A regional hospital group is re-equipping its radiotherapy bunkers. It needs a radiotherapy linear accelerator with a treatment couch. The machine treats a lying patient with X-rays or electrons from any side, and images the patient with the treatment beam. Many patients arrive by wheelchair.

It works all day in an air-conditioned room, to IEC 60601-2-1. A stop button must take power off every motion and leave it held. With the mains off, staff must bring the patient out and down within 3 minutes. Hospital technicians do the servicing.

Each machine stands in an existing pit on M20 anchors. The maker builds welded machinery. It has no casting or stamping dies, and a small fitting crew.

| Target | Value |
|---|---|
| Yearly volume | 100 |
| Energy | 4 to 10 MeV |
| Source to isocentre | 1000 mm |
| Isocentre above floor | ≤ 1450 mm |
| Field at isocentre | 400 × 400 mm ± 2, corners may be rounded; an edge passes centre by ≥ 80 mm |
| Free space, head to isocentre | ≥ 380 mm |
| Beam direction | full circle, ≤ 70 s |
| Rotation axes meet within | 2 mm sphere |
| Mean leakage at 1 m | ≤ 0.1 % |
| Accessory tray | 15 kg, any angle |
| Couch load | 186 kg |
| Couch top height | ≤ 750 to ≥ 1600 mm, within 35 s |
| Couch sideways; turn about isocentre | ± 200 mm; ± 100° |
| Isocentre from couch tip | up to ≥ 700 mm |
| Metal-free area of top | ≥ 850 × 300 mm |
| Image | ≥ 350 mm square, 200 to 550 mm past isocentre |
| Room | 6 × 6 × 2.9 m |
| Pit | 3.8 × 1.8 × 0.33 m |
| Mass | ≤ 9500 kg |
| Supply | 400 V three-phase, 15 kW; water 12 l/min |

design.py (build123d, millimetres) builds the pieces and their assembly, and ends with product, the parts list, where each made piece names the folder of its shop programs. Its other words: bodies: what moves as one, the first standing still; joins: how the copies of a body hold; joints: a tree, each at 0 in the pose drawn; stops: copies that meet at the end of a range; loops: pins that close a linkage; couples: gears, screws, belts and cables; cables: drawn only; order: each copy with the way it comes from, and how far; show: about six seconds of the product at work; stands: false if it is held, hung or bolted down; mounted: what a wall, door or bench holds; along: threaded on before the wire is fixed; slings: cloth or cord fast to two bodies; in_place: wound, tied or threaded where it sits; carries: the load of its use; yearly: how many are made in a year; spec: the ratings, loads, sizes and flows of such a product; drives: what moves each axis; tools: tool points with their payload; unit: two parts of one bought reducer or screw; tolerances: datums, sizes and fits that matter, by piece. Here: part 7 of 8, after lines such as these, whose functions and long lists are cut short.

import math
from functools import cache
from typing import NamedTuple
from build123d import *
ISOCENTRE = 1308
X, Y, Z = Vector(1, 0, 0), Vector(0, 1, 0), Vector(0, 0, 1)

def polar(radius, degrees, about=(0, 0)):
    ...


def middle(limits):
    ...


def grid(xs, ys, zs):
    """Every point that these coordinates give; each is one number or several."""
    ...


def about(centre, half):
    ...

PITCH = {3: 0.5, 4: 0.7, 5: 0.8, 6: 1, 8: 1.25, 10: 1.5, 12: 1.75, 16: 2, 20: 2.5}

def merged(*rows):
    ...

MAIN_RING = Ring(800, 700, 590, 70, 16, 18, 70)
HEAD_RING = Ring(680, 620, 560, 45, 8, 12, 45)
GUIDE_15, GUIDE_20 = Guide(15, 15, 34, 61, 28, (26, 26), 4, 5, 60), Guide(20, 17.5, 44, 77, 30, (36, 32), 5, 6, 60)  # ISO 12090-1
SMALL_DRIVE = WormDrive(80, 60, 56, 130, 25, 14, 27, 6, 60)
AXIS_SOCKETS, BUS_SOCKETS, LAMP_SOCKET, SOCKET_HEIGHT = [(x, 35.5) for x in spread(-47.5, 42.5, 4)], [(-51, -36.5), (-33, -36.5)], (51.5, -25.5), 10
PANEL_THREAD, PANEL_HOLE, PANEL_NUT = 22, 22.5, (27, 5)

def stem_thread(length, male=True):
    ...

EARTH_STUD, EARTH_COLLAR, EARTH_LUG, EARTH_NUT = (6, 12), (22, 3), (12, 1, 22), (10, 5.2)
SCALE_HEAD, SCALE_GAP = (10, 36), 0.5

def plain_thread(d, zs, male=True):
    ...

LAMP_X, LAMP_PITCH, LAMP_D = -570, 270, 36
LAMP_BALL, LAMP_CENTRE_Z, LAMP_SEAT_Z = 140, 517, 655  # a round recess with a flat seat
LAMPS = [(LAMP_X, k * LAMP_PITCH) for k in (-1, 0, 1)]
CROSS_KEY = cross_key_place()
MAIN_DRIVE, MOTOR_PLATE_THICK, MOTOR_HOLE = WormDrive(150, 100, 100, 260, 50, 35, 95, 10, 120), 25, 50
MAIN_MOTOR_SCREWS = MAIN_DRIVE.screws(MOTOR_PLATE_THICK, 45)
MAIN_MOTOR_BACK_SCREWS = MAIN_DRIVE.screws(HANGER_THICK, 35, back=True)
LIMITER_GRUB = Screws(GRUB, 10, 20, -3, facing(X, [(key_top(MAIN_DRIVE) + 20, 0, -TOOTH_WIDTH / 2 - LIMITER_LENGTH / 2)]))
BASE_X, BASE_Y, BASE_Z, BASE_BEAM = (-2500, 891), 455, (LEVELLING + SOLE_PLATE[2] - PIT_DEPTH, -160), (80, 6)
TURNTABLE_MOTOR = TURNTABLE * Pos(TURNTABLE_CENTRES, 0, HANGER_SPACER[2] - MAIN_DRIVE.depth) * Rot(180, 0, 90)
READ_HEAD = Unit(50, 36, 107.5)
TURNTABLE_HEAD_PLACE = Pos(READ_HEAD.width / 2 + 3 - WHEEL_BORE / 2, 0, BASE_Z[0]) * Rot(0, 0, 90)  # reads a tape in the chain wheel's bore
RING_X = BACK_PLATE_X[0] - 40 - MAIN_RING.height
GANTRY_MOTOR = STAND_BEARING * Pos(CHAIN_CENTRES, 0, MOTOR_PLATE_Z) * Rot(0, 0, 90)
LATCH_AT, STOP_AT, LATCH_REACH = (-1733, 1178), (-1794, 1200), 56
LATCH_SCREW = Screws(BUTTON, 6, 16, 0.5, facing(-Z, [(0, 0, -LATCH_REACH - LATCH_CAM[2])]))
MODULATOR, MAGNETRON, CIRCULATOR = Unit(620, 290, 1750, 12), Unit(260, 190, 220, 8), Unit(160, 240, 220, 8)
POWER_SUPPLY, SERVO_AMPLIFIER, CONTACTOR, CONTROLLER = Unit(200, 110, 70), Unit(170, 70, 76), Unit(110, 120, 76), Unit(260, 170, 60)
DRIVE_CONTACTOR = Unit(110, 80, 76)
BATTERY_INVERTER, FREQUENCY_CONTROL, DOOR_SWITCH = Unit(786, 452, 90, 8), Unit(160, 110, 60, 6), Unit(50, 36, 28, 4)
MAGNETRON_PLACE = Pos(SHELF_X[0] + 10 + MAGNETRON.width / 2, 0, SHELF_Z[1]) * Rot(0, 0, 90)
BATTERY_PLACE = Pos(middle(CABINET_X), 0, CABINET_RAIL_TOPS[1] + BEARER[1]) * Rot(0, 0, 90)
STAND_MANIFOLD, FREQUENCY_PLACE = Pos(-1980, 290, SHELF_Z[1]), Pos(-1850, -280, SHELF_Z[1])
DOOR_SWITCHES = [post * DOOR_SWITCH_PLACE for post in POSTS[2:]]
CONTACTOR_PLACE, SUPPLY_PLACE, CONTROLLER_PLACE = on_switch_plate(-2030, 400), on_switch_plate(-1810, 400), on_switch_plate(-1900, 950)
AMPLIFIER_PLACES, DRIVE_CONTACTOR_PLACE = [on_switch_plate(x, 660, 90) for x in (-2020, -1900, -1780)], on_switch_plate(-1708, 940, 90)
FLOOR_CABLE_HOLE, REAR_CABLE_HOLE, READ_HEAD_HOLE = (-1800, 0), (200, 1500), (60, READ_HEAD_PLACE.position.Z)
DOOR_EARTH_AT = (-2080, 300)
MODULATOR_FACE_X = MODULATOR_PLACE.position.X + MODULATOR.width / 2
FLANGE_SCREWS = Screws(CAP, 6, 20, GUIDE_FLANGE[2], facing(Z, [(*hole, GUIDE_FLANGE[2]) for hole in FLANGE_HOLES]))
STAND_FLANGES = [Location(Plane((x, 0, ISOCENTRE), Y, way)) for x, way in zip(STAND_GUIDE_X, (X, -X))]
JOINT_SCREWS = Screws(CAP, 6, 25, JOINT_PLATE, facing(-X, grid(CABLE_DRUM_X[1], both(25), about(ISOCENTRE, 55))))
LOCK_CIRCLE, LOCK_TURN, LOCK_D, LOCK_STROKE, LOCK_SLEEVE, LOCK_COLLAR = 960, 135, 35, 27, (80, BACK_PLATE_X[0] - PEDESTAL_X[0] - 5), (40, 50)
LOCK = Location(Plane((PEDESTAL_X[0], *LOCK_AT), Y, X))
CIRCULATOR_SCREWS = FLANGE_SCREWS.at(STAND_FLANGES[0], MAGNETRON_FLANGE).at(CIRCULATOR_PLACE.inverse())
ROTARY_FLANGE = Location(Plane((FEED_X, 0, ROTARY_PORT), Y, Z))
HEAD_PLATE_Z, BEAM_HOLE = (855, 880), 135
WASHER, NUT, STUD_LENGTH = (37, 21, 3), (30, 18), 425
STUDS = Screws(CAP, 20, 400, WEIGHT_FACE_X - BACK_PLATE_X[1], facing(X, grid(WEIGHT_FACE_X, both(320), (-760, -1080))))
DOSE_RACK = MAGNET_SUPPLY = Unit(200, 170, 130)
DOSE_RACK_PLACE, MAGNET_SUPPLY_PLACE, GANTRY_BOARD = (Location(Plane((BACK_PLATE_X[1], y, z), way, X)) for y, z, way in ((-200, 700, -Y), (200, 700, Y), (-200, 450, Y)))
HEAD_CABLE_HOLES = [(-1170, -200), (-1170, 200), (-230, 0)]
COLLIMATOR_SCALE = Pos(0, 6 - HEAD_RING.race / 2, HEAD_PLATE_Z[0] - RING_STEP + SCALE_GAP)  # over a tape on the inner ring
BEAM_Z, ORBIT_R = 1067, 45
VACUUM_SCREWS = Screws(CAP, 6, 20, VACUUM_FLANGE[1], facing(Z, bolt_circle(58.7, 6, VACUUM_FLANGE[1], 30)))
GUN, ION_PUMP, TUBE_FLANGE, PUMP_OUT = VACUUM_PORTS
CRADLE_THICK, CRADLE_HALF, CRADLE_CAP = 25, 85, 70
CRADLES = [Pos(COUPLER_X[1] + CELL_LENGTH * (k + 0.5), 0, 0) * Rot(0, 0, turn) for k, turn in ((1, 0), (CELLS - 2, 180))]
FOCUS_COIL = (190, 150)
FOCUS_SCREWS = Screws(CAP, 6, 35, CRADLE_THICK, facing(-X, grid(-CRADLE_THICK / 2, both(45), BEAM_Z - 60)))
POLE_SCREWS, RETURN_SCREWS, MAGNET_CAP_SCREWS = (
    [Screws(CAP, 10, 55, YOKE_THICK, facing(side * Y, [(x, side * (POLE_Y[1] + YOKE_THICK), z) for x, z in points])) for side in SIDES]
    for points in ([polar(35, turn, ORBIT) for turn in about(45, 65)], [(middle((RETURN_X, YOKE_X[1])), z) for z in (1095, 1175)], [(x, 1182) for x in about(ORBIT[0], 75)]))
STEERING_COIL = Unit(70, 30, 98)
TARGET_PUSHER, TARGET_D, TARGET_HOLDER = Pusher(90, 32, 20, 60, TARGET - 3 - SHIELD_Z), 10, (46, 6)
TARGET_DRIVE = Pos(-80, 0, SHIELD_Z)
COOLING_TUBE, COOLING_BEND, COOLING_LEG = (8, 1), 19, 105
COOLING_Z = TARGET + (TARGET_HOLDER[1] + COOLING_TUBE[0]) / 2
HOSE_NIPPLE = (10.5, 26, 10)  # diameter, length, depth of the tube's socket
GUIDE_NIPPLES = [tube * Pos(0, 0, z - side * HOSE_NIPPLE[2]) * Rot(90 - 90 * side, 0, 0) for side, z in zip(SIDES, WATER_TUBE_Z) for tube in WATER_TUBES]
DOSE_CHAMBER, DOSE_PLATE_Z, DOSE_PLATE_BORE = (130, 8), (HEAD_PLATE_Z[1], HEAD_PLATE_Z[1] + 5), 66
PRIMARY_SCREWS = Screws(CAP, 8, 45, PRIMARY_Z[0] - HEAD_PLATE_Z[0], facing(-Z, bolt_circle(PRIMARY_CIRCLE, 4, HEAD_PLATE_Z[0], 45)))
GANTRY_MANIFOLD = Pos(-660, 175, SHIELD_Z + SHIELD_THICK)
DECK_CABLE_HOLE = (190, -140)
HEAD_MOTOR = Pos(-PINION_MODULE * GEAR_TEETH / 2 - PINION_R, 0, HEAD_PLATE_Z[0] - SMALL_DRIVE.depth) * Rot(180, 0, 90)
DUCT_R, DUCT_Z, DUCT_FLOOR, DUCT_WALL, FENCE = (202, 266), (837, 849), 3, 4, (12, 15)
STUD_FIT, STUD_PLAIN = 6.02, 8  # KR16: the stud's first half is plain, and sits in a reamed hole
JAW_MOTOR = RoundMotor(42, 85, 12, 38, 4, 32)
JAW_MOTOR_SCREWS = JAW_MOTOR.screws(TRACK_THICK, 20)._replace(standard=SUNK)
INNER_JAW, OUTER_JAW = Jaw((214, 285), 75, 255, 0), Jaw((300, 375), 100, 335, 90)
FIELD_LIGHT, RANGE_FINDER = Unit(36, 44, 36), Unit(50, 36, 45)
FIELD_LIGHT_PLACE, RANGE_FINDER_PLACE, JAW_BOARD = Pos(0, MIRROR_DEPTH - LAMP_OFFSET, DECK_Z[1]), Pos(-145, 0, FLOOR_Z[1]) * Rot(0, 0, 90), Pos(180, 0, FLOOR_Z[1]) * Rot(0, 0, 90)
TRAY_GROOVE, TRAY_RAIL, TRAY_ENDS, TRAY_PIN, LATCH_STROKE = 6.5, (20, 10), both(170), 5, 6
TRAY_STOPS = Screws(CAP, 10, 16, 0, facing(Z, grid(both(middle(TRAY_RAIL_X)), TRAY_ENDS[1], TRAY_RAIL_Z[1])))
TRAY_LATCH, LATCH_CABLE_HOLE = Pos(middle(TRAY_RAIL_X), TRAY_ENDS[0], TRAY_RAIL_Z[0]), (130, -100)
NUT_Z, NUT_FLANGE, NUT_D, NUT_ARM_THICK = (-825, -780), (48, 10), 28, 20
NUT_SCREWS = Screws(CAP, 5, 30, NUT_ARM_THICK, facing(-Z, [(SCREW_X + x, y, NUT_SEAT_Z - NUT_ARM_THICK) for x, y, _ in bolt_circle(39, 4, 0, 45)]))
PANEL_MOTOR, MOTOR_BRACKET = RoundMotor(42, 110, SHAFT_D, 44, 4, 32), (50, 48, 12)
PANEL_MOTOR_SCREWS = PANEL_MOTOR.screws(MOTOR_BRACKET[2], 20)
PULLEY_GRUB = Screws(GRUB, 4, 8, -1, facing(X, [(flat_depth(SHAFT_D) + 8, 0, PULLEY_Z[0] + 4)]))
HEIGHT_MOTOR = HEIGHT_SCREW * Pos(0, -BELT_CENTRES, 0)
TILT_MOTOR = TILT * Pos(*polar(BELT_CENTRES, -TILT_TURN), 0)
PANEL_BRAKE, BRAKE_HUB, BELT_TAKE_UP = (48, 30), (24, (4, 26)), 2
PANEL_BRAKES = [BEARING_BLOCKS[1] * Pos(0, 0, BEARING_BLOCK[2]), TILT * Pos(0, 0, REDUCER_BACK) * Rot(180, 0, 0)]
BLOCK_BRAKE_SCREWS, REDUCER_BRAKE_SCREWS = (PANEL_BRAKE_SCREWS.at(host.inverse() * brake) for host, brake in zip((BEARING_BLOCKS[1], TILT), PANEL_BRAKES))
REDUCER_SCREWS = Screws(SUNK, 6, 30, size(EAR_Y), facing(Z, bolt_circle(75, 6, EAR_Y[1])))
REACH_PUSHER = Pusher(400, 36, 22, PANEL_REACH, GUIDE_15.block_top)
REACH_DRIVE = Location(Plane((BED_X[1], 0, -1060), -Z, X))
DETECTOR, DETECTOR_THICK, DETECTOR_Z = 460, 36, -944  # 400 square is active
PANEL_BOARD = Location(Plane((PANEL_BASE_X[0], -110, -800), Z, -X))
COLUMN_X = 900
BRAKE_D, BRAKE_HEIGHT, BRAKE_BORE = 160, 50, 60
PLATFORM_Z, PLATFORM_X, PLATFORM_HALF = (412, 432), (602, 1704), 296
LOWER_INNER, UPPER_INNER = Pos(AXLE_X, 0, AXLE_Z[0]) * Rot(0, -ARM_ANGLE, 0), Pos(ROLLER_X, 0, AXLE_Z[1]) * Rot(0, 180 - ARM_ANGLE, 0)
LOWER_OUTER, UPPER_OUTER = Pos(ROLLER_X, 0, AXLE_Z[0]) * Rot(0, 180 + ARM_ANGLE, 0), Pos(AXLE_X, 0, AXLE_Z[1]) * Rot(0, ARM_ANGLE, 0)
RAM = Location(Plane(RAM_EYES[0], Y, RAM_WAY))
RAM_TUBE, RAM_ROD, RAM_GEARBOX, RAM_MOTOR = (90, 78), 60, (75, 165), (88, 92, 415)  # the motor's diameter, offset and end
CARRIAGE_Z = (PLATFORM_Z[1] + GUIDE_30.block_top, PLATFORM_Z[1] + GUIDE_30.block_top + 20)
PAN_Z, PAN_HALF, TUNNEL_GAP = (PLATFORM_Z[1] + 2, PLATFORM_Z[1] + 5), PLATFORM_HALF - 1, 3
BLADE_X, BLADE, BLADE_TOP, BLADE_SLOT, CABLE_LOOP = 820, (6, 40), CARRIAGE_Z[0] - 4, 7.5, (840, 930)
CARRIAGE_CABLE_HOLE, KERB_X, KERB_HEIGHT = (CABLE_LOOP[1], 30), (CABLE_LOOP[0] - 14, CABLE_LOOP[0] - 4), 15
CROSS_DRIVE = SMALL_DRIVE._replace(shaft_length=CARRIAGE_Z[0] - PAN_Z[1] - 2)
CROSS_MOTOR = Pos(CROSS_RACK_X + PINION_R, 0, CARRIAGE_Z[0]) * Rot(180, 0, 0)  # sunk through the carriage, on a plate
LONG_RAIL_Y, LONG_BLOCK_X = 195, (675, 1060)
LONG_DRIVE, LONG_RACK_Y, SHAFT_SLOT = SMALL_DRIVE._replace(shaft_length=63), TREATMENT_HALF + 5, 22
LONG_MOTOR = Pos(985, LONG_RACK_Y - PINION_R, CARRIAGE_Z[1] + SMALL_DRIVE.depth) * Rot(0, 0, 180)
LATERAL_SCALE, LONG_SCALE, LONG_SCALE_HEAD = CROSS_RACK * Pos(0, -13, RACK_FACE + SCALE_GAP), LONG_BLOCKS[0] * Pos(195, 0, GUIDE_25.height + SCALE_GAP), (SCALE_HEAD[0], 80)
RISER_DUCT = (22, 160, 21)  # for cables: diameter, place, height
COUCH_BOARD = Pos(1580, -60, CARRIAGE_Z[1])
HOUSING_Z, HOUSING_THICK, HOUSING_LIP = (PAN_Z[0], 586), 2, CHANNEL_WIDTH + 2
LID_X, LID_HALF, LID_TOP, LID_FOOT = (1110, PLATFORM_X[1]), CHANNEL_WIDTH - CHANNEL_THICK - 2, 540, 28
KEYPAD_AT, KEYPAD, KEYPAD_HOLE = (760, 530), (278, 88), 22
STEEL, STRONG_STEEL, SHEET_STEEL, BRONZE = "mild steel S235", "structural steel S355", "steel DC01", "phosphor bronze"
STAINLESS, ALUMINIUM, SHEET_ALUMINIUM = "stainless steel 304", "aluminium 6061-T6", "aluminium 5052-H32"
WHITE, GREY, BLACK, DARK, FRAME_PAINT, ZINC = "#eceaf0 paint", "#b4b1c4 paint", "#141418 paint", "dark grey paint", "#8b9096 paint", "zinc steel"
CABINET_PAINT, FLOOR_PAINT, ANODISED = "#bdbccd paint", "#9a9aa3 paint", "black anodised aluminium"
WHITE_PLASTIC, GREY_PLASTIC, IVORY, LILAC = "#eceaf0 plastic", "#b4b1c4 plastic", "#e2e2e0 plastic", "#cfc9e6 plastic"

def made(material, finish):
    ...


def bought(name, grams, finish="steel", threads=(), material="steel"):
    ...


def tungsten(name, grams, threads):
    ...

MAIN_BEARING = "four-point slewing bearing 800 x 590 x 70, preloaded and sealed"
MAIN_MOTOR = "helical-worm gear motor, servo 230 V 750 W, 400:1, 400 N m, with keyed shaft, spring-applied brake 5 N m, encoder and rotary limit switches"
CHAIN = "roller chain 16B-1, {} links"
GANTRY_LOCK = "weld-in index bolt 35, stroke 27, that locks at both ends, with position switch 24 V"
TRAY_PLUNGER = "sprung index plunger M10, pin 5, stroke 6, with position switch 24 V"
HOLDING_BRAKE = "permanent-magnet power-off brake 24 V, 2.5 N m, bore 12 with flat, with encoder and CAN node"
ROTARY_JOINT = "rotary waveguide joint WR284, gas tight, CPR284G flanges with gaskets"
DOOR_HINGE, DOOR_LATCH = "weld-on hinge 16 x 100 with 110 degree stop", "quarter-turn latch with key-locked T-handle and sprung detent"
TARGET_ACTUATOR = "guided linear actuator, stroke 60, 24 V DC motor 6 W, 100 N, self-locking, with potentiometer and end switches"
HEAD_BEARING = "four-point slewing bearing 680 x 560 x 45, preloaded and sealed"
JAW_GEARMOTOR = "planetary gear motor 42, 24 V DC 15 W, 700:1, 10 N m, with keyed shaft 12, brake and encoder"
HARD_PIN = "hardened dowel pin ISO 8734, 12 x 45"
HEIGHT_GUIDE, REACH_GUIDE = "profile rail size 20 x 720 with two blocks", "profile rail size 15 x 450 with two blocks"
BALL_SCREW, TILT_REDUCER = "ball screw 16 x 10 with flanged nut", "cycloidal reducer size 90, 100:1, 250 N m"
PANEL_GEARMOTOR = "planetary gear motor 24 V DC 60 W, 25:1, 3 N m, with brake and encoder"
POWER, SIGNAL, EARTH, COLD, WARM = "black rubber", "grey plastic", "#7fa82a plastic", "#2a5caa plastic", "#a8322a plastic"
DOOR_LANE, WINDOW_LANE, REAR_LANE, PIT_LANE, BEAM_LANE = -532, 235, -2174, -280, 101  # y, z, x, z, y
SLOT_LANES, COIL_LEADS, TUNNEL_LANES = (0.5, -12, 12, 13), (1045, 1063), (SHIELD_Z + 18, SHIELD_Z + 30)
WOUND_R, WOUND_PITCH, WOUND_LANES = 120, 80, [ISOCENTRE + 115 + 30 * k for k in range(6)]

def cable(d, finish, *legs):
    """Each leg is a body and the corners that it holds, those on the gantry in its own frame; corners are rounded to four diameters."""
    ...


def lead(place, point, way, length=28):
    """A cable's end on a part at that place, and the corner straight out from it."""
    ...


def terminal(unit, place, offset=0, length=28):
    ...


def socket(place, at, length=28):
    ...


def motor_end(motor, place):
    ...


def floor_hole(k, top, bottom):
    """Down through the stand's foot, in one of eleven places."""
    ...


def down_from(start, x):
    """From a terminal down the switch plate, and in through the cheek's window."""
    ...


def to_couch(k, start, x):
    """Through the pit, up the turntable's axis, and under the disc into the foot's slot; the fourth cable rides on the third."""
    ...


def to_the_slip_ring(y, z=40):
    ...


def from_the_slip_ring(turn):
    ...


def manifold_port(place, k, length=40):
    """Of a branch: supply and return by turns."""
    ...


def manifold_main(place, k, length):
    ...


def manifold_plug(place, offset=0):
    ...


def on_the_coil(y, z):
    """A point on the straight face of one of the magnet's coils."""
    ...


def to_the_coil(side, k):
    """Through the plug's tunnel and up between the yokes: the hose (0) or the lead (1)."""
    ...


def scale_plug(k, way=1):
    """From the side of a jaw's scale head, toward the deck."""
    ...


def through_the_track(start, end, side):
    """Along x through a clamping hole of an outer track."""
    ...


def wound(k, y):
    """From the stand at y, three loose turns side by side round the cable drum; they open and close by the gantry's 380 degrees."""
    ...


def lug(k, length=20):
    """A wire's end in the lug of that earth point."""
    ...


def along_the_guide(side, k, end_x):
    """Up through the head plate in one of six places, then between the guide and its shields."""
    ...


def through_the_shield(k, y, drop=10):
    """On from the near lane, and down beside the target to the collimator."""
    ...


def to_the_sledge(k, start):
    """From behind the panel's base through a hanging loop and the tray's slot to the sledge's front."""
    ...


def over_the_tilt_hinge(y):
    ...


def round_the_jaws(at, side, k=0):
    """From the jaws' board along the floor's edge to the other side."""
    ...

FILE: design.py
def stand_cables():
    contactor, controller = (lambda offset, length=28: terminal(CONTACTOR, CONTACTOR_PLACE, offset, length)), (lambda offset, length=28: terminal(CONTROLLER, CONTROLLER_PLACE, offset, length))
    supply, amplifier = (lambda offset: terminal(POWER_SUPPLY, SUPPLY_PLACE, offset)), (lambda k, offset: terminal(SERVO_AMPLIFIER, AMPLIFIER_PLACES[k], offset))
    stop_z, read_y, read_z = STOP_AT[1], *READ_HEAD_HOLE
    battery, tuning = (lambda offset: terminal(BATTERY_INVERTER, BATTERY_PLACE, offset, 50)), (lambda offset, length=28: terminal(FREQUENCY_CONTROL, FREQUENCY_PLACE, offset, length))
    from_the_battery = lambda offset, x: [*battery(offset), (battery(offset)[1].X, -439, 1680), (x, -439, 1160)]
    drives = lambda offset, length=28: terminal(DRIVE_CONTACTOR, DRIVE_CONTACTOR_PLACE, offset, length)
    to_the_drum = lambda k, start: ("ground", *start, (start[1].X, DOOR_LANE, start[1].Z), (start[1].X, DOOR_LANE, 1050), (-1790 - 12 * k, -455, 1120), (-2040, -455, WOUND_LANES[k]))
    door_switch = lambda k: lead(DOOR_SWITCHES[k], (0, 0, DOOR_SWITCH.height), Z, 60)
    return [
        cable(16, POWER, ("ground", *contactor(-36, 50), (-2131, -480, WINDOW_LANE), (-1985, -480, WINDOW_LANE), (-1985, -190, WINDOW_LANE), *floor_hole(3, WINDOW_LANE + 30, BASE_Z[0]))),
        cable(14, POWER, ("ground", *contactor(-8, 60), (-2140, -455, 420), (REAR_LANE, -450, 460), (REAR_LANE, -450, 1480), (-2130, 190, 1480), (MODULATOR_FACE_X, 190, 1485))),
        cable(8, POWER, ("ground", *contactor(-21), (-2125, -460, 330), (REAR_LANE, -450, 120), (REAR_LANE, -270, 120), (-2070, -270, 120))),
        cable(8, POWER, ("ground", *from_the_battery(20, -2140), (-2140, -439, 470), *contactor(6, 48)[::-1])),
        cable(8, POWER, ("ground", *from_the_battery(0, -1900), (-1900, DOOR_LANE, 1080), (-1940, DOOR_LANE, 470), *supply(20)[::-1])),
        # the drive contactor: the lift's 230 V in and out, 24 V in, the safety relay's supply and coil leads, and the bus
        cable(8, POWER, ("ground", *from_the_battery(-20, -1880), (-1880, DOOR_LANE, 1080), (-1676, DOOR_LANE, 850), *drives(-32)[::-1])),
        cable(8, POWER, ("ground", *drives(32, 90), (-2064, -510, 800), (-2064, -510, 490), *amplifier(0, 22)[::-1])),
        cable(10, POWER, ("ground", *supply(-15), (-1934, DOOR_LANE, 480), (-1686, DOOR_LANE, 480), (-1686, DOOR_LANE, 820), *drives(-22)[::-1])),
        cable(6, SIGNAL, ("ground", *drives(24, 105), (-2100, -510, 784), (-2100, -510, 480), *contactor(-3, 19)[::-1])),
        cable(6, SIGNAL, ("ground", *drives(17, 50), (-2046, -510, 839), *controller(-62, 20)[::-1])),
        *[cable(8, POWER, ("ground", *contactor(16 + 8 * k), (-2109, -510, 500 + 9 * k), (amplifier(k, 22)[1].X, -510, 500 + 9 * k), amplifier(k, 22)[0])) for k in (1, 2)],
        cable(10, POWER, ("ground", *supply(5), (-1952, DOOR_LANE, 440), (-1952, DOOR_LANE, 820), (-2054, -510, 820), *controller(-68)[::-1])),
        *[cable(6, SIGNAL, ("ground", *controller(-56 + 8 * k, 40 + 8 * k), (-2075, DOOR_LANE, 540 - 8 * k), (amplifier(k, 10)[1].X, DOOR_LANE, 540 - 8 * k), *amplifier(k, 10)[::-1])) for k in range(3)],
        cable(6, SIGNAL, ("ground", *controller(-30, 70), (-2118, -500, 560), *contactor(41, 37)[::-1])),
        cable(6, SIGNAL, ("ground", *controller(-20, 90), (REAR_LANE, -430, 930), (REAR_LANE, 210, 930), (-2130, 210, 500), (-2085, 210, 500))),
        cable(6, SIGNAL, ("ground", *controller(20, 90), (-2116, -460, 1515), (-2130, 215, 1515), (MODULATOR_FACE_X, 215, 1512))),
        cable(6, SIGNAL, ("ground", *controller(40, 60), (-2086, -460, read_z), (-1640, read_y, read_z), (RING_X + 25, read_y, read_z), (RING_X + 25, READ_HEAD.length / 2, read_z))),
        cable(6, SIGNAL, ("ground", *contactor(18, 56), (-2137, -470, 480), (-2137, -470, stop_z)), ("near door", (-2140, -536, stop_z), (STOP_AT[0] - PANEL_THREAD / 2, -536, stop_z))),
        cable(6, SIGNAL, ("ground", *contactor(28, 64), (REAR_LANE, -438, 500), (REAR_LANE, -438, stop_z - 30), (REAR_LANE, 440, stop_z - 30), (-2140, 470, stop_z)),
              ("far door", (-2140, 536, stop_z), (STOP_AT[0] - PANEL_THREAD / 2, 536, stop_z))),
        cable(20, POWER, ("ground", (MODULATOR_FACE_X, 195, 1512), (-2045, 195, 1512), (-2045, 20, 1480), (-2045, 20, ISOCENTRE + 60))),
        # to the console, and to the room's door switch, stop buttons and warning lamps
        cable(10, SIGNAL, ("ground", *down_from(controller(12, 110), -1865), *floor_hole(8, WINDOW_LANE, BASE_Z[0]))),
        cable(8, SIGNAL, ("ground", *contactor(-28, 40), (-2121, -495, WINDOW_LANE - 20), (-1960, -495, WINDOW_LANE - 20), (-1960, -170, WINDOW_LANE - 20), *floor_hole(9, WINDOW_LANE - 20, BASE_Z[0]))),
        # interlocks
        cable(6, SIGNAL, ("ground", *door_switch(0), (-2146, -470, 1340), (-2146, -470, 520), *contactor(36, 44)[::-1])),
        cable(6, SIGNAL, ("ground", *door_switch(1), (REAR_LANE - 14, 440, 1400), (REAR_LANE - 14, -440, 1400), (REAR_LANE - 14, -440, 520), *contactor(12, 52)[::-1])),
        cable(5, SIGNAL, ("ground", *controller(46, 50), (-2076, -450, 1600), (-1640, -300, 1600), *lead(LOCK, (0, -LOCK_SLEEVE[0] / 2 + 4, 0), -Z, 70)[::-1])),
        cable(5, SIGNAL, ("ground", *controller(52, 100), (REAR_LANE, -425, 1120), (REAR_LANE, 360, 1120), (REAR_LANE, 360, 1223), (-1840, 360, 1223), *manifold_plug(STAND_MANIFOLD)[::-1])),
        cable(5, SIGNAL, ("ground", *controller(63, 36), (-2062, -440, 1390), (-1900, -200, 1360), (-1880, -130, 1360), (-1880, -CIRCULATOR.length / 2, 1360))),
        cable(6, SIGNAL, ("ground", *down_from(controller(-14, 96), -1845), *floor_hole(7, WINDOW_LANE, PIT_LANE), (-900, 110, PIT_LANE), *lead(TURNTABLE_HEAD_PLACE, (READ_HEAD.length / 2, 0, 30), X, 85)[::-1])),
        # frequency control: supply, the two pick-ups, the tuner
        cable(6, SIGNAL, ("ground", *controller(35, 66), (-2092, -440, 1350), (-2040, -330, 1350), *tuning(-30, 50)[::-1])),
        *[cable(5, SIGNAL, ("ground", *tuning(30 - 15 * k, 28 + 15 * k), (-1954 - 15 * k, -190, 1300 + 20 * k), (-1800 + 30 * k, -190, 1300 + 20 * k), (-1800 + 30 * k, -CIRCULATOR.length / 2, 1300 + 20 * k))) for k in (0, 1)],
        cable(6, POWER, ("ground", *tuning(-10, 90), (REAR_LANE, -200, ISOCENTRE), (REAR_LANE, 0, ISOCENTRE), (MAGNETRON_PLACE.position.X - MAGNETRON.width / 2, 0, ISOCENTRE))),
        cable(12, POWER, ("ground", *down_from(amplifier(2, -15), -1765), (-1690, -100, WINDOW_LANE), (-1690, 375, WINDOW_LANE), *motor_end(MAIN_DRIVE, GANTRY_MOTOR))),
        cable(12, POWER, ("ground", *down_from(amplifier(1, -15), -1885), *floor_hole(0, WINDOW_LANE, -85), (-1200, 375, -85), (-560, 375, -85), *motor_end(MAIN_DRIVE, TURNTABLE_MOTOR))),
        cable(12, POWER, *to_couch(0, amplifier(0, -15), -2005), ("turntable", to_the_slip_ring(SLOT_LANES[0]))),
        cable(12, POWER, ("lift base", *from_the_slip_ring(90), *grid((COLUMN_X, 772), 139, 177)),
              ("ram case", *[(RAM * Pos(point)).position for point in grid(140, 40, (55, 460))], *lead(RAM, (RAM_MOTOR[1], 0, RAM_MOTOR[2]), Z, 45)[::-1])),
        cable(10, POWER, *to_couch(1, drives(9, 70), -1950), ("turntable", to_the_slip_ring(SLOT_LANES[1]))),
        cable(5, SIGNAL, *to_couch(3, contactor(-14, 34), -1910), ("turntable", to_the_slip_ring(SLOT_LANES[3], 48))),  # the keypads' stop loop
        cable(7, POWER, *to_couch(2, controller(4, 116), -1930), ("turntable", (772, SLOT_LANES[2], 40), (772, SLOT_LANES[2], 105), (COLUMN_X - BRAKE_D / 2, 0, 105))),
        cable(10, POWER, ("ground", *contactor(0, 42), (-2150, -455, 470), (-2150, -455, WOUND_LANES[0])), *wound(0, -200),
              ("gantry", (-1290, 70, 250), (-1260, 70, 650), *terminal(MAGNET_SUPPLY, MAGNET_SUPPLY_PLACE, -40)[::-1])),
        cable(12, SIGNAL, ("ground", *controller(30, 76), (-2102, -455, WOUND_LANES[1])), *wound(1, -200),
              ("gantry", (-1290, -50, 250), (-1260, -70, 600), *terminal(DOSE_RACK, DOSE_RACK_PLACE, 50)[::-1])),
        cable(9, POWER, to_the_drum(4, drives(-11)), *wound(4, -100), ("gantry", (-1290, -110, 220), (-1290, -233, 380), *socket(GANTRY_BOARD, BUS_SOCKETS[0])[::-1])),
        cable(9, POWER, to_the_drum(5, drives(-1)), *wound(5, -80),
              ("gantry", (-1270, -110, 60), (-1160, -110, -150), (-1050, -110, -230), (-1050, -110, -492), (-950, -110, -492), *socket(PANEL_BOARD, BUS_SOCKETS[0], 36)[::-1])),
    ]


def gantry_cables():
    rack, magnets = (lambda offset: terminal(DOSE_RACK, DOSE_RACK_PLACE, offset)), (lambda offset: terminal(MAGNET_SUPPLY, MAGNET_SUPPLY_PLACE, offset))
    board_to = lambda at: socket(GANTRY_BOARD, at, 160)
    lamp_z, loop_z, (hole_x, hole_y) = LAMP_SEAT_Z + 45, HEAD_PLATE_Z[0] - 10, DECK_CABLE_HOLE
    up_from = lambda start: [*start, (-1150, start[1].Y, start[1].Z)]
    return [
        cable(8, SIGNAL, ("gantry", *rack(-52), (-1170, -110, 760), *along_the_guide(-1, 5, 0)[:2], (-1280, -100, 1000), (-1342, -50, BEAM_Z), (-1324, -6, BEAM_Z))),
        cable(6, SIGNAL, ("gantry", *rack(-40), (-1150, -70, 740), (-1150, 160, 760), *along_the_guide(1, 5, 0)[:2], (-1190, 275, 1000), *lead(ION_PUMP, (0, 0, 185), Z, 30)[::-1])),
        *[cable(2, SIGNAL, ("gantry", *up_from(rack(-28 + 6 * k)), *through_the_shield(2 + k, 3 + 3 * k, 3), (-66.2, y, HEAD_PLATE_Z[0] - 3), (-66.2, y, z), (-DOSE_CHAMBER[0] / 2, y, z + 2)))
          for k, (y, z) in enumerate(((-1.5, 874), (1.5, 866)))],
        *[cable(10, POWER, ("gantry", *up_from(magnets(-24 + 14 * k)), *along_the_guide(1, k, x), (x, 50, BEAM_Z - 81))) for k, x in enumerate((-1020, -600))],
        cable(10, POWER, ("gantry", *up_from(magnets(4)), *along_the_guide(1, 2, -430), (-430, BEAM_LANE, TUNNEL_LANES[1]), *to_the_coil(1, 1))),
        cable(10, POWER, ("gantry", *up_from(magnets(18)), *along_the_guide(1, 3, -445), (-445, -63, 950), (-445, -63, TUNNEL_LANES[1]), *to_the_coil(-1, 1))),
        cable(6, SIGNAL, ("gantry", *up_from(magnets(36)), *along_the_guide(1, 4, -400), (-400, BEAM_LANE, 1026), (-300, 62, 1026), (-300, STEERING_COIL.length / 2, 1026))),
        cable(5, SIGNAL, ("gantry", *up_from(rack(-12)), *along_the_guide(-1, 4, -780), (-780, -BEAM_LANE, 1185), (-520, 120, 1185), *manifold_plug(GANTRY_MANIFOLD, -15)[::-1])),
        cable(4, SIGNAL, ("gantry", *board_to(AXIS_SOCKETS[3]), (-1156, -214, 790), (-1156, -214, 895), (-1020, -339, 895), (-250, -339, 895), *lead(COLLIMATOR_SCALE, (0, 0, SCALE_HEAD[1]), Z)[::-1])),
        cable(8, POWER, ("gantry", *board_to(AXIS_SOCKETS[0]), (-1150, -248, 620), (-800, -230, 825), *motor_end(SMALL_DRIVE, HEAD_MOTOR))),
        cable(6, POWER, ("gantry", *board_to(AXIS_SOCKETS[1]), *along_the_guide(-1, 0, -405), (-405, -BEAM_LANE, 986), (-340, -63, 986), (-205, -63, 986), *motor_end(TARGET_PUSHER, TARGET_DRIVE))),
        cable(5, SIGNAL, ("gantry", *board_to(AXIS_SOCKETS[2]), (-1160, -200, -150), (-1050, -140, -230), (-1050, -140, -492), (-950, -140, -492), (-962, -250, -545), *lead(CROSS_KEY, (0, 0, -18), -Z, 14)[::-1])),
        cable(5, POWER, ("gantry", *board_to(LAMP_SOCKET), (-1160, -150, 620), (-750, -LAMP_PITCH, 780), (LAMP_X, -LAMP_PITCH, 780), (LAMP_X, -LAMP_PITCH, lamp_z))),
        *[cable(5, POWER, ("gantry", (x, y + PANEL_THREAD / 2, lamp_z - 8), (x, y + 60, lamp_z - 8), (x, y + 120, 760), (x, y + LAMP_PITCH, 760), (x, y + LAMP_PITCH, lamp_z))) for x, y in LAMPS[:2]],
        # to the collimator: a drag-chain cable, folded back on itself in the ring duct
        cable(8, POWER, ("gantry", *board_to(BUS_SOCKETS[1]), *through_the_shield(1, -5), *[(*polar(DUCT_R[1] - 4, a), loop_z) for a in range(165, 60, -15)]),
              ("collimator", *[(*polar(DUCT_R[0] + 7, a), loop_z) for a in range(75, 310, 15)], (hole_x - 3, hole_y - 5, loop_z), (hole_x + 4, hole_y - 5, 720), *socket(JAW_BOARD, BUS_SOCKETS[0], 40)[::-1])),
        cable(6, POWER, ("collimator", *socket(JAW_BOARD, AXIS_SOCKETS[0]), (162, -130, 680), (162, -204, 680), *motor_end(JAW_MOTOR, INNER_JAW.tracks[0] * INNER_JAW.motor))),
        cable(6, POWER, ("collimator", *round_the_jaws(AXIS_SOCKETS[2], 1), (-162, 204, 680), *motor_end(JAW_MOTOR, INNER_JAW.tracks[1] * INNER_JAW.motor))),
        cable(6, POWER, ("collimator", *socket(JAW_BOARD, AXIS_SOCKETS[3]), (229, 120, 662), *motor_end(JAW_MOTOR, OUTER_JAW.tracks[0] * OUTER_JAW.motor))),
        cable(6, POWER, ("collimator", *round_the_jaws(AXIS_SOCKETS[1], -1, 1), (-229, -250, 650), *motor_end(JAW_MOTOR, OUTER_JAW.tracks[1] * OUTER_JAW.motor))),
        cable(4, POWER, ("collimator", *round_the_jaws(LAMP_SOCKET, -1), (-145, -150, 630), (-145, -60, 645), (-145, -RANGE_FINDER.length / 2, 645))),
        cable(4, POWER, ("collimator", *socket(JAW_BOARD, LAMP_SOCKET, 60), (hole_x + 6, hole_y + 6, 700), (hole_x + 6, hole_y + 6, 822), (240, -100, 822), (240, 110, 822), *lead(FIELD_LIGHT_PLACE, (FIELD_LIGHT.length / 2, 0, 12), X, 60)[::-1])),
        # the jaws' four scale heads, one after the other on the bus, and the tray's latch
        cable(4, SIGNAL, ("collimator", *socket(JAW_BOARD, BUS_SOCKETS[1], 70), *scale_plug(2)[::-1])),
        *[cable(4, SIGNAL, ("collimator", *scale_plug(one, -1), *by, *scale_plug(other)[::-1])) for one, by, other in (
            (2, [(150, -60, 700), (150, 120, 700), *through_the_track(150, 63, 1), (63, 150, 770)], 1),
            (1, [(-63, 150, 770), *through_the_track(-63, -140, 1), (-140, 150, 780), (-215, 140, 780), (-215, 140, 700)], 3),
            (3, [(-150, 60, 700), (-150, -120, 700), *through_the_track(-150, -63, -1), (-63, -150, 770)], 0))],
        cable(4, SIGNAL, ("collimator", *socket(JAW_BOARD, LAMP_SOCKET, 40), (*LATCH_CABLE_HOLE, 640), (*LATCH_CABLE_HOLE, 540), *lead(TRAY_LATCH, (0, 7, 18), Y, 40)[::-1])),
        # to the imaging panel
        cable(7, POWER, ("gantry", *socket(PANEL_BOARD, AXIS_SOCKETS[0], 46), (-960, 80, -848), *motor_end(PANEL_MOTOR, HEIGHT_MOTOR))),
        cable(6, POWER, *to_the_sledge(0, socket(PANEL_BOARD, AXIS_SOCKETS[2], 46)), ("sledge", (-811, -98, -600), (TILT_MOTOR * Pos(0, 0, 12 - PANEL_MOTOR.length)).position - Z * (PANEL_MOTOR.d - 3) / 2)),
        cable(6, POWER, *to_the_sledge(1, socket(PANEL_BOARD, AXIS_SOCKETS[3], 46)), *over_the_tilt_hinge(-62), ("panel", (-735, -62, -560), *motor_end(REACH_PUSHER, REACH_DRIVE))),
        cable(5, SIGNAL, ("gantry", *socket(PANEL_BOARD, AXIS_SOCKETS[1], 40), (-950, -80, -600), *lead(PANEL_BRAKES[0], (0, -PANEL_BRAKE[0] / 2, 8), -Y, 40)[::-1])),
        cable(5, SIGNAL, *to_the_sledge(2, socket(PANEL_BOARD, BUS_SOCKETS[1], 46)), ("sledge", (-815, 65, -590), *lead(PANEL_BRAKES[1], (0, PANEL_BRAKE[0] / 2, 15), Y)[::-1])),
        cable(6, SIGNAL, *to_the_sledge(3, [*up_from(rack(10)), (-1160, -90, -150), (-1050, -90, -230), (-1050, -90, -492), (-960, -90, -492), (-960, -90, -700)]),
              *over_the_tilt_hinge(-76), ("panel", (-730, -130, -520), (-730, -130, -610), (-730, 130, -610)),
              ("detector", (-738, 130, -670), (-738, -100, -670), (-738, -100, DETECTOR_Z + DETECTOR / 2))),
    ]


def up_the_couch(k):
    """From the slip ring along the scissor, up the stop blade and round the trough: the supply (0) or the stop loop (1)."""
    y, (near, far), floor = 8 * k, (CABLE_LOOP[0] + 6 * k, CABLE_LOOP[1] - 6 * k), PAN_Z[1] + 3 - k
    bow = [(*polar((far - near) / 2, turn, (middle(CABLE_LOOP), -120)), floor) for turn in range(180, 361, 30)]
    return [("lift base", *from_the_slip_ring(15 * k - 90), (820, -90 - y, 184)),
            ("lower inner frame", *[(LOWER_INNER * Pos(x, -112 - y, z)).position for x, z in ((110, 10), (640, 40), (810, 40))]),
            ("upper outer frame", *[(UPPER_OUTER * Pos(x, -112 - y, z)).position for x, z in ((790, 75), (90, -15))]),
            ("platform", (BLADE_X, -85 - y, 400 - y), (BLADE_X, 4 - y, 400 - y), (BLADE_X, 4 - y, 462), (near + 4, 4 - y, 462), (near, -45, floor)),
            ("carriage", *bow, (far, CARRIAGE_CABLE_HOLE[1], floor), (far, CARRIAGE_CABLE_HOLE[1], LID_TOP - 8))]

def couch_cables():
    (x, z), y, under_lid = KEYPAD_AT, PLATFORM_HALF + 2 * HOUSING_THICK, LID_TOP - 8
    plug = lambda at: socket(COUCH_BOARD, at, 16)
    through_the_riser = lambda turn: grid(about(LONG_BLOCK_X[1], -70), *polar(6, turn, (-RISER_DUCT[1], CARRIAGE_Z[1] + RISER_DUCT[2])))
    return [
        cable(6, POWER, *up_the_couch(0), ("carriage", (CABLE_LOOP[1], -120, under_lid), *through_the_riser(270)[::-1], (1490, -150, 520), *plug(BUS_SOCKETS[0])[::-1])),
        cable(4, SIGNAL, *up_the_couch(1), ("carriage", (x + 20, -150, under_lid), (x, -250, 505), (x, -275, z - 6), (x, -y, z - 6))),
        cable(7, POWER, ("carriage", *plug(AXIS_SOCKETS[0]), *motor_end(CROSS_DRIVE, CROSS_MOTOR))),
        cable(7, POWER, ("carriage", *plug(AXIS_SOCKETS[1]), (1480, -120, under_lid), *through_the_riser(0), (770, -100, 510), *motor_end(LONG_DRIVE, LONG_MOTOR))),
        cable(4, SIGNAL, ("carriage", *plug(AXIS_SOCKETS[2]), (1560, 110, under_lid), (1216, 110, 520), *lead(LATERAL_SCALE, (0, 0, SCALE_HEAD[1]), Z)[::-1])),
        cable(4, SIGNAL, ("carriage", *plug(AXIS_SOCKETS[3]), (1500, -140, under_lid), *through_the_riser(90), *lead(LONG_SCALE, (SCALE_HEAD[0] / 2, 0, 56), X, 40)[::-1])),
        cable(6, SIGNAL, ("carriage", *plug(BUS_SOCKETS[1]), (1500, -165, 525), *through_the_riser(180), (900, -260, 505), (x + 4, -240, 505), (x + 4, -270, z), (x + 4, -y, z))),
        cable(6, SIGNAL, ("carriage", (x - 4, -y, z), (x - 4, -270, z), (x - 4, -240, 505), (x - 4, 240, 505), (x - 4, 270, z), (x - 4, y, z))),
    ]


def earth_wires():
    """From the contactor's earth terminal to the stand, and on to the doors and the cabinet; from the magnet supply to the gantry; from the lift's motor to the couch."""
    stand, x = [*lug(1), (-2020, -470, 70)], DOOR_EARTH_AT[0]
    return [
        cable(5, EARTH, ("ground", *terminal(CONTACTOR, CONTACTOR_PLACE, -42, 20), (-2101, -470, 70), *stand[::-1])),
        cable(4, EARTH, ("ground", *stand, (-2140, -465, 70), (-2140, -465, 200)), ("near door", (-2140, -536, 200), (x, -536, 200), *lug(2)[::-1])),
        cable(4, EARTH, ("ground", *stand, (REAR_LANE, -445, 62), (REAR_LANE, 445, 62), (-2140, 465, 200)), ("far door", (-2140, 536, 200), (x, 536, 200), *lug(3)[::-1])),
        cable(4, EARTH, ("ground", *stand, (REAR_LANE, -435, 75), *lug(4)[::-1])),
        cable(4, EARTH, ("gantry", *terminal(MAGNET_SUPPLY, MAGNET_SUPPLY_PLACE, -30, 40), (-1260, 64, 560), *lug(5, 60)[::-1])),
        cable(4, EARTH, ("ram case", *[(RAM * Pos(point)).position for point in ((-38, 0, RAM_GEARBOX[0]), (-38, 0, 50))]), ("lift base", (800, -60, 205), (940, -75, 200), *lug(7, 30)[::-1])),
        cable(4, EARTH, ("lift base", *lug(7, 20), *from_the_slip_ring(-30)[::-1])),
        cable(4, EARTH, ("turntable", to_the_slip_ring(12, 60), (620, 12, 60), (620, 12, 92), *lug(6, 10)[::-1])),
    ]


def hoses():
    """Tank, pump, exchanger and the stand's manifold, whose branches are magnetron, load and gantry; the gantry's are guide, magnet and target. The mains' water cools the exchanger."""
    stand, gantry = (lambda k, length=40: manifold_port(STAND_MANIFOLD, k, length)), (lambda k, length: manifold_port(GANTRY_MANIFOLD, k, length))
    jacket_ends = [(cradle * Pos(CRADLE_THICK / 2 + FOCUS_COIL[1], 0, 0)).position.X for cradle in CRADLES]
    nipple = lambda k, length=38: lead(GUIDE_NIPPLES[k], (0, 0, HOSE_NIPPLE[1]), Z, length)
    on_the_target = lambda side: ("target slide", (-440, side * 74, 1030), *grid((-400, -275), side * 42, COOLING_Z), *grid((-200, HOSE_NIPPLE[2] - HOSE_NIPPLE[1] - COOLING_LEG), side * COOLING_BEND, COOLING_Z))
    return [
        *[cable(16, finish, ("ground", (-1970, -60, z), (-1920, -60, z), *floor_hole(k, z, BASE_Z[0]))) for k, finish, z in ((2, COLD, 110), (1, WARM, 430))],
        cable(16, WARM, ("ground", (-1835, 210, 120), (-1725, 210, 120), (-1725, -270, 120), (-1810, -270, 120))),
        cable(16, WARM, ("ground", (-1840, -270, 225), (-1840, -270, 340), (-2030, -270, 340), (-2030, -115, 340))),
        cable(16, COLD, ("ground", (-2030, -60, 505), (-2030, -60, 700), (-2176, 273, 700), *manifold_main(STAND_MANIFOLD, 0, 96)[::-1])),
        cable(16, WARM, ("ground", *manifold_main(STAND_MANIFOLD, 1, 96), (-2176, 307, 780), (-1960, 210, 780), (-1960, 210, 645))),
        *[cable(12, finish, ("ground", *stand(k, 50), (stand(k)[0].X, 205, ISOCENTRE + 20), (stand(k)[0].X, MAGNETRON.length / 2, ISOCENTRE + 20))) for k, finish in enumerate((COLD, WARM))],
        *[cable(12, finish, ("ground", *stand(k, 50), (stand(k)[0].X, 205, z), (-1830, 150, z), (-1830, 35, z))) for k, finish, z in ((2, COLD, 1550), (3, WARM, 1450))],
        cable(12, COLD, ("ground", *stand(4, 50), (-1935, 205, 1400), *grid(-1720, (160, -160), WOUND_LANES[2])), *wound(2, -160),
              ("gantry", (-1260, 120, 260), (-1170, 200, 420), (*HEAD_CABLE_HOLES[1], 790), (*HEAD_CABLE_HOLES[1], 970), (-1060, 158, 1105), *manifold_main(GANTRY_MANIFOLD, 0, 90)[::-1])),
        cable(12, WARM, ("ground", *stand(5, 50), (-1905, 205, 1370), *grid(-1740, (190, -160), WOUND_LANES[3])), *wound(3, -160),
              ("gantry", (-1250, -80, 280), (-1170, -200, 420), (*HEAD_CABLE_HOLES[0], 790), (*HEAD_CABLE_HOLES[0], 990), (-1115, -170, 1145), (-1115, 192, 1145), *manifold_main(GANTRY_MANIFOLD, 1, 90)[::-1])),
        # out and back through the guide, then the focus coils' jackets
        cable(10, COLD, ("gantry", *gantry(0, 60), (-800, 60, 1178), (-1330, -33, 1178), *nipple(0, 64)[::-1])),
        cable(10, COLD, ("gantry", *nipple(2), (nipple(2)[1].X, nipple(3)[1].Y, nipple(2)[1].Z), *nipple(3)[::-1])),
        cable(10, COLD, ("gantry", *nipple(1, 64), (-1330, 76, 1148), (-1120, 76, 1178), (-860, 76, 1178), (-860, 55, BEAM_Z + 55), (jacket_ends[0], 55, BEAM_Z + 55))),
        cable(10, COLD, ("gantry", *[(x, -55, BEAM_Z + 55) for x in jacket_ends])),
        cable(10, WARM, ("gantry", *gantry(1, 75), (jacket_ends[1], *tuple(gantry(1, 75)[1])[1:]))),
        # the magnet's two coils
        cable(10, COLD, ("gantry", *gantry(2, 36), (-410, 104, 1085), (-410, 92, TUNNEL_LANES[0]), *to_the_coil(1, 0))),
        cable(10, COLD, ("gantry", on_the_coil(32, COIL_LEADS[0]), *grid(-70, (32, -32), COIL_LEADS[0]), on_the_coil(-32, COIL_LEADS[0]))),
        cable(10, WARM, ("gantry", *gantry(3, 36), (-415, 104, 1135), (-415, -92, 1135), (-415, -92, TUNNEL_LANES[0]), *to_the_coil(-1, 0))),
        # the target, with a bow for its stroke
        cable(8, COLD, ("gantry", *gantry(4, 30), (-480, 110, 1105), (-480, 80, 1175), (-410, 74, 1175)), on_the_target(1)),
        cable(8, WARM, ("gantry", *gantry(5, 30), (-470, 110, 1150), (-470, -74, 1175), (-410, -74, 1175)), on_the_target(-1)),
    ]


PIECES = {
    "Main outer ring": bought(MAIN_BEARING, 57000),
    "Main inner ring": bought(MAIN_BEARING, 55000, threads=MAIN_RING.threads()),
    "Chain wheel": made("steel C45", "blackened steel"),
    "Pillar": made(STRONG_STEEL, ZINC),
    "Main gearmotor": bought(MAIN_MOTOR, 24000, DARK, MAIN_MOTOR_SCREWS.threads() + MAIN_MOTOR_BACK_SCREWS.threads()),
    "Main gearmotor shaft": bought(MAIN_MOTOR, 1800),
    "Torque limiter": bought("friction torque limiter 600 N m with 16B sprocket, 15 teeth, bore 35 with keyway", 2900, threads=LIMITER_GRUB.threads()),
    "Base beam": made(STRONG_STEEL, FRAME_PAINT),
    "Sole plate": made(STEEL, FRAME_PAINT),
    "Long sole plate": made(STEEL, FRAME_PAINT),
    "Stand block": made(STEEL, FRAME_PAINT),
    "Turntable seat": made(STEEL, FRAME_PAINT),
    "Rim post": made(STEEL, FRAME_PAINT),
    "Motor washer": bought("hardened washer DIN 6340, 10.5", 16, "blackened steel"),
    "Turntable chain": bought(CHAIN.format(98), 6700, "blackened steel"),
    "Motor hanger": made(STEEL, FRAME_PAINT),
    "Hanger spacer": made(STEEL, ZINC),
    "Dowel": bought(HARD_PIN, 40),
    "Turntable plate": made(STRONG_STEEL, FRAME_PAINT),
    "Foot riser": made(STEEL, FRAME_PAINT),
    "Disc spacer": made(ALUMINIUM, "aluminium"),
    "Floor disc": made(ALUMINIUM, FLOOR_PAINT),
    "Floor rim": made(SHEET_ALUMINIUM, FLOOR_PAINT),
    "Stand foot": made(STEEL, CABINET_PAINT),
    "Pedestal": made(STRONG_STEEL, CABINET_PAINT),
    "Stand cheek": made(STRONG_STEEL, CABINET_PAINT),
    "Shelf": made(STEEL, CABINET_PAINT),
    "Cabinet post": made(STEEL, CABINET_PAINT),
    "Cabinet rail": made(STEEL, CABINET_PAINT),
    "Battery bearer": made(STEEL, FRAME_PAINT),
    "Motor plate": made(STEEL, FRAME_PAINT),
    "Motor plate washer": bought("hardened washer DIN 6340, 17", 64, "blackened steel"),
    "Gantry chain": bought(CHAIN.format(114), 7800, "blackened steel"),
    "Angle read head": bought("absolute magnetic encoder head 24 V, with its tape scale", 180, BLACK, material="aluminium"),
    "Magnetron": bought("tunable S-band magnetron 2.6 MW peak, 2998 MHz, with its magnet, tuner motor 24 V and CPR284F flange, water cooled", 38000, "#a8322a paint"),
    "Circulator": bought("four-port ferrite circulator WR284 with water load, forward and reflected pick-ups, gas valve and pressure switch, CPR284G flanges with gaskets", 26000, "#35507c paint", CIRCULATOR_SCREWS.threads()),
    "Flexible guide": bought("flexible waveguide WR284 x 270, gas tight, CPR284 flanges with gaskets", 1900, "black rubber", material="brass"),
    "Tapped guide flange": made("brass C260", "brass"),
    "Joint post": made(STEEL, FRAME_PAINT),
    "Cable drum": made(STEEL, FRAME_PAINT),
    "Joint flange": made(STEEL, FRAME_PAINT),
    "Chain shroud": made(SHEET_ALUMINIUM, CABINET_PAINT),
    "Gantry lock": bought(GANTRY_LOCK, 4800, "blackened steel"),
    "Gantry lock bolt": bought(GANTRY_LOCK, 1700),
    "Door switch": bought("inductive safety switch 24 V, two channels, range 15", 90, "#c9a227 plastic", material="PA6"),
    "Battery inverter": bought("on-line UPS 230 V 2.5 kVA, 2U, with a front battery tray, 10 minutes, with remote shut-off input", 32000, DARK),
    "Frequency control": bought("automatic frequency control 24 V for an S-band magnetron: phase detector and tuner driver", 900, "aluminium", material="aluminium"),
    "Water manifold": bought("supply and return manifold, three branches, each with throttle, flow switch 24 V and hose unions", 3200, "brass", material="brass"),
    "Guide flange": made("brass C260", "brass"),
    "Rotary joint": bought(ROTARY_JOINT, 5500, "brass", FLANGE_SCREWS.at(STAND_FLANGES[1]).threads() + JOINT_SCREWS.threads()),
    "Rotary joint rotor": bought(ROTARY_JOINT, 5000, "brass", FLANGE_SCREWS.at(ROTARY_FLANGE).threads()),
    "Modulator": bought("pulse modulator 400 V three-phase 12 kW, 45 kV pulses, with pulse network and transformer in an earthed enclosure", 330000, CABINET_PAINT),
    "Water pump": bought("circulating pump 230 V 550 W, 30 l/min, with flow switch", 14000, "#35507c paint"),
    "Water tank": bought("stainless expansion tank 25 l with level switch", 9000, "stainless steel", material="stainless steel 304"),
    "Heat exchanger": bought("brazed plate heat exchanger 12 kW with 50 um filter and thermostatic valve", 11000, "stainless steel", material="stainless steel 316"),
    "Switch plate": made(ALUMINIUM, "aluminium"),
    "Contactor": bought("main contactor 400 V 40 A with fuses and two-channel safety relay", 1600, "grey plastic", material="PA6-GF30"),
    "Drive contactor": bought("two force-guided safety contactors in series, coils 24 V, for 230 V 16 A and 24 V DC 40 A, with three fused 24 V outputs", 1100, "grey plastic", material="PA6-GF30"),
    "Power supply": bought("power supply 230 V to 24 V 40 A", 1900, "aluminium", material="aluminium"),
    "Controller": bought("interlock and motion controller 24 V 30 W with CAN bus and Ethernet switch", 1800, DARK),
    "Servo amplifier": bought("servo amplifier 230 V 5 A, 15 A peak, with safe torque off and brake output", 1100, "dark grey plastic", material="aluminium"),
    "Cabinet front": made(SHEET_STEEL, CABINET_PAINT),
    "Cabinet back": made(SHEET_STEEL, CABINET_PAINT),
    "Cabinet roof": made(SHEET_STEEL, CABINET_PAINT),
    "Cable entry": bought("split cable entry plate 140, with strain relief inserts for eleven cables", 150, "black plastic", material="PA6"),
    "Grommet": bought("rubber grommet for a 70 hole in 1.5 sheet", 12, "black rubber", material="rubber"),
    "Earth stud": bought("weld-on earthing boss 22 with M6 stud", 11, "copper", [{"male": True, "d": 6, "pitch": PITCH[6], "from": (0, 0, EARTH_COLLAR[1]), "to": (0, 0, EARTH_STUD[1])}]),
    "Earth lug": bought("toothed ring terminal M6, crimped", 2, ZINC, material="copper"),
    "Earth nut": {"bought": "ISO4032 M6"},
    "Near door": made(SHEET_STEEL, CABINET_PAINT),
    "Far door": made(SHEET_STEEL, CABINET_PAINT),
    "Door hinge pin": bought(DOOR_HINGE, 90, CABINET_PAINT),
    "Door hinge leaf": bought(DOOR_HINGE, 70, CABINET_PAINT),
    "Latch": bought(DOOR_LATCH, 70, "chrome", stem_thread(40)),
    "Latch handle": bought(DOOR_LATCH, 160, BLACK, LATCH_SCREW.threads()),
    "Latch cam": made(STRONG_STEEL, ZINC),
    "Latch keeper": made(STEEL, CABINET_PAINT),
    "Stop button": bought("emergency stop button 22 mm, two break contacts 24 V", 45, "#a8201c plastic", stem_thread(26), "PA6"),
    "Panel nut": bought("lock nut M22 x 1.5", 9, ZINC, stem_thread(PANEL_NUT[1], male=False)),
    "Hub ring": made(STRONG_STEEL, ZINC),
    "Back plate": {**made(STRONG_STEEL, GREY), "threads": STUDS._replace(length=STUDS.length - 2 * PITCH[STUDS.d]).threads()},
    "Web": made(STRONG_STEEL, GREY),
    "Head plate": made(STRONG_STEEL, GREY),
    "Shoulder ear": made(STEEL, GREY),
    "Arm ear": made(STEEL, GREY),
    "Rear weight": made(STEEL, DARK),
    "Front plate": made(STEEL, FRAME_PAINT),
    "Front weight": made(STEEL, DARK),
    "Stud": {"bought": f"ROD M20x{STUD_LENGTH}"},
    "Stud washer": {"bought": "ISO7089 M20"},
    "Stud nut": {"bought": "ISO4032 M20"},
    "Dose rack": bought("card rack 24 V 40 W: two dose channels, gun pulser, ion pump supply and Ethernet switch", 4500, "aluminium", material="aluminium"),
    "Magnet supply": bought("current supply 230 V 3 kW for bending magnet, focus and steering coils", 6000, "aluminium", material="aluminium"),
    "Cover bracket": made(SHEET_STEEL, ZINC),
    "Upright liner": made("ABS", IVORY),
    "Arm liner": made("ABS", IVORY),
    "Lower cover": made("ABS", WHITE_PLASTIC),
    "Cover post": made(STEEL, FRAME_PAINT),
    "Hood": made(SHEET_ALUMINIUM, GREY),
    "Left side cover": made(SHEET_ALUMINIUM, GREY),
    "Right side cover": made(SHEET_ALUMINIUM, GREY),
    "Side band": made(SHEET_ALUMINIUM, GREY),
    "Belly cover": made(SHEET_ALUMINIUM, GREY),
    "Head cap": made("ABS", GREY_PLASTIC),
    "Hub cover": made("PA12", LILAC),
    "Cross key": bought("four-way rocker key 24 V, 22 mm panel mounting", 40, "#4a5a6e plastic", stem_thread(18), "PC"),
    "Lamp": bought("LED spot lamp 24 V 3 W, 22 mm panel mounting", 45, "white plastic", stem_thread(45), "aluminium"),
    "Gantry feed guide": made("copper", "copper"),
    "Feed guide fork": made(ALUMINIUM, ANODISED),
    "Microwave window": bought("alumina microwave window WR284, grooved flanges with a metal seal toward the vacuum and a gasket toward the gas", 1100, "stainless steel", material=STAINLESS),
    "Vacuum seal": bought("copper gasket CF40, 48.2 x 36.8 x 2", 13, "copper", material="copper"),
    "Port flange": bought("CF40 flange, tapped M6, with a brazing spigot 20", 320, "stainless steel", VACUUM_SCREWS.threads(), STAINLESS),
    "Pump-out valve": bought("all-metal angle valve DN16, bakeable, CF40 flange, with a capped CF16 side port", 800, "stainless steel", material=STAINLESS),
    "Coupler": made("copper", "copper"),
    "Guide cell": made("copper", "copper"),
    "Coupling disc": made("copper", "copper"),
    "Guide water tube": made("copper", "copper"),
    "Guide end plate": made("copper", "copper"),
    "Electron gun": bought("gridded electron gun 15 kV with dispenser cathode and ceramic insulator, CF40 flange", 700, "white plastic", material="ceramic"),
    "Ion pump": bought("ion pump 8 l/s, 5 kV, CF40 flange", 2200, "stainless steel", material=STAINLESS),
    "Cradle": made(STEEL, ZINC),
    "Cradle cap": made(STEEL, ZINC),
    "Focus coil": bought("focus solenoid on a water jacket, 190 x 106 x 150, 20 V 15 A", 18100, "#8a4a24 plastic", FOCUS_SCREWS.threads(), "copper"),
    "Tube flange": bought("CF40 weld flange, bored for a 12 tube", 310, "stainless steel", material=STAINLESS),
    "Drift tube": made(STAINLESS, "stainless steel"),
    "Orbit chamber": made(STAINLESS, "stainless steel"),
    "Chamber lid": made(STAINLESS, "stainless steel"),
    "Energy slit": made("copper", "copper"),
    "Beam window": bought("beam exit window, foil in a 15 mm weld ring", 2.6, "stainless steel", material=STAINLESS),
    "Magnet pole": made(STEEL, "steel"),
    "Magnet coil": bought("potted D-shaped magnet coil 165 x 120 x 44, hollow copper conductor, 24 V 40 A", 2800, "#8a4a24 plastic", material="copper"),
    "Magnet yoke": made(STEEL, "#35507c paint"),
    "Magnet return": made(STEEL, "#35507c paint"),
    "Steering coil": bought("steering coil pair on a split yoke, 12 V 2 A", 900, "#8a4a24 plastic", material="copper"),
    "Target actuator": bought(TARGET_ACTUATOR, 220, "aluminium", material="aluminium"),
    "Target actuator rod": bought(TARGET_ACTUATOR, 90, threads=TARGET_PUSHER.head_screws.threads()),
    "Target holder": made("copper", "copper"),
    "Target": bought("X-ray target, tungsten on copper, 10 x 6", 4.5, "copper", material="copper"),
    "Scattering foil": bought("electron scattering foil in a 10 x 6 ring", 2, "brass", material="brass"),
    "Primary collimator": tungsten("primary collimator 180, cone 28 degrees", 39300, PRIMARY_SCREWS.threads()),
    "Magnet cap": tungsten("shield block 235 x 130 x 120", 33300, merged(*MAGNET_CAP_SCREWS).threads()),
    "Hose nipple": bought("solder nipple for an 8 tube, with a ferrule crimped on its hose", 9, "brass", material="brass"),
    "Shield lid": made(STEEL, "#c9a227 paint"),
    "Shield plug": made(STEEL, "#c9a227 paint"),
    "Tunnel shield": made(STEEL, "#c9a227 paint"),
    "Scale head": bought("absolute magnetic scale head 24 V in an M10 barrel, CAN and quadrature outputs, with its tape", 16, "stainless steel", plain_thread(SCALE_HEAD[0], (0, SCALE_HEAD[1])), STAINLESS),
    "Cooling tube": made("copper", "copper"),
    "Flattening filter": made(STAINLESS, "stainless steel"),
    "Filter carrier": made(STAINLESS, "stainless steel"),
    "Filter link": made(ALUMINIUM, "aluminium"),
    "Dose chamber plate": made(STAINLESS, "stainless steel"),
    "Dose chamber": bought("sealed transmission ionisation chamber 130 x 8, 600 V", 180, "#c9a040 plastic", material="ceramic"),
    "Lower head shield": made(STEEL, "#c9a227 paint"),
    "Upper head shield": made(STEEL, "#c9a227 paint"),
    "Guide shield": made(STEEL, "#c9a227 paint"),
    "Collimator stop": bought(HARD_PIN, 40),
    "Head outer ring": bought(HEAD_BEARING, 18500),
    "Head inner ring": bought(HEAD_BEARING, 17000, threads=HEAD_RING.threads()),
    "Collimator deck": made(STRONG_STEEL, ZINC),
    "Cable tray": made(ALUMINIUM, ANODISED),
    "Cable tray spacer": bought("spacer sleeve 8 x 4.3 x 27", 8, ZINC),
    "Cable fence": made(ALUMINIUM, ANODISED),
    "Ring gear": made("steel C45", "blackened steel"),
    "Inner jaw": tungsten("collimator jaw 71 x 150", 17100, INNER_JAW.threads),
    "Outer jaw": tungsten("collimator jaw 75 x 200", 32600, OUTER_JAW.threads),
    "Inner jaw cheek": made("steel C45", "blackened steel"),
    "Outer jaw cheek": made("steel C45", "blackened steel"),
    "Cam follower": bought("cam follower KR16", 18, threads=plain_thread(6, (-STUD_PLAIN, -16))),
    "Thrust pad": made(BRONZE, "bronze"),
    "Inner jaw scale": bought("self-adhesive absolute magnetic scale 10 x 1.4, arc of radius 273", 4, "black plastic", material="bonded ferrite"),
    "Outer jaw scale": bought("self-adhesive absolute magnetic scale 10 x 1.4, arc of radius 353", 5, "black plastic", material="bonded ferrite"),
    "Inner jaw track": made("steel C45", "blackened steel"),
    "Outer jaw track": made("steel C45", "blackened steel"),
    "Jaw gearmotor": bought(JAW_GEARMOTOR, 330, DARK, JAW_MOTOR_SCREWS.threads()),
    "Jaw gearmotor shaft": bought(JAW_GEARMOTOR, 65),
    "Jaw pinion": made("steel C45", "blackened steel"),
    "Collimator floor": made(ALUMINIUM, BLACK),
    "Field light": bought("field lamp 24 V 20 W with foil mirror", 350, "aluminium", material="aluminium"),
    "Range finder": bought("optical distance indicator 750 to 1300, lamp 24 V 5 W", 160, BLACK, material="aluminium"),
    "Drum post": made(ALUMINIUM, "aluminium"),
    "Drum cover": made("ABS", "#dcd8ee plastic"),
    "Holder spacer": made(ALUMINIUM, "aluminium"),
    "Holder top": made(ALUMINIUM, ANODISED),
    "Holder side": made(ALUMINIUM, ANODISED),
    "Holder rim": made(ALUMINIUM, ANODISED),
    "Tray rail": made(ALUMINIUM, ANODISED),
    "Tray latch": bought(TRAY_PLUNGER, 20, "stainless steel", plain_thread(TRAY_STOPS.d, (0, TRAY_RAIL[1])), STAINLESS),
    "Tray latch pin": bought(TRAY_PLUNGER, 12, "#a8201c paint", material=STAINLESS),
    "Panel brake": bought(HOLDING_BRAKE, 260, DARK),
    "Panel brake hub": bought(HOLDING_BRAKE, 55),
    "Panel base": made(ALUMINIUM, "aluminium"),
    "Panel tray": made(SHEET_ALUMINIUM, WHITE),
    "Height rail": bought(HEIGHT_GUIDE, 1600),
    "Height rail block": bought(HEIGHT_GUIDE, 300, threads=GUIDE_20.block_threads()),
    "Bearing block": bought("ball screw support bearing BK12, with two M4 threads in its face", 400, "blackened steel", BLOCK_BRAKE_SCREWS.threads()),
    "Ball screw": bought(BALL_SCREW, 850),
    "Ball nut": bought(BALL_SCREW, 200, threads=[{**thread, "to": (*thread["to"][:2], NUT_Z[1])} for thread in NUT_SCREWS.threads()]),
    "Nut arm": made(ALUMINIUM, "aluminium"),
    "Motor bracket": made(ALUMINIUM, "aluminium"),
    "Panel gearmotor": bought(PANEL_GEARMOTOR, 850, DARK, PANEL_MOTOR_SCREWS.threads()),
    "Panel gearmotor shaft": bought(PANEL_GEARMOTOR, 70),
    "Timing pulley": bought("timing pulley 5M, 24 teeth, for 15 wide, bore 12", 60, "aluminium", PULLEY_GRUB.threads(), "aluminium"),
    "Timing belt": bought("timing belt 280-5M-15", 17, "black rubber", material="rubber"),
    "Sledge": made(ALUMINIUM, WHITE),
    "Pivot ear": made(STRONG_STEEL, WHITE),
    "Reducer ear": made(STRONG_STEEL, WHITE),
    "Tilt reducer": bought(TILT_REDUCER, 2000, DARK, REDUCER_SCREWS.threads() + REDUCER_BRAKE_SCREWS.threads()),
    "Tilt reducer input": bought(TILT_REDUCER, 100),
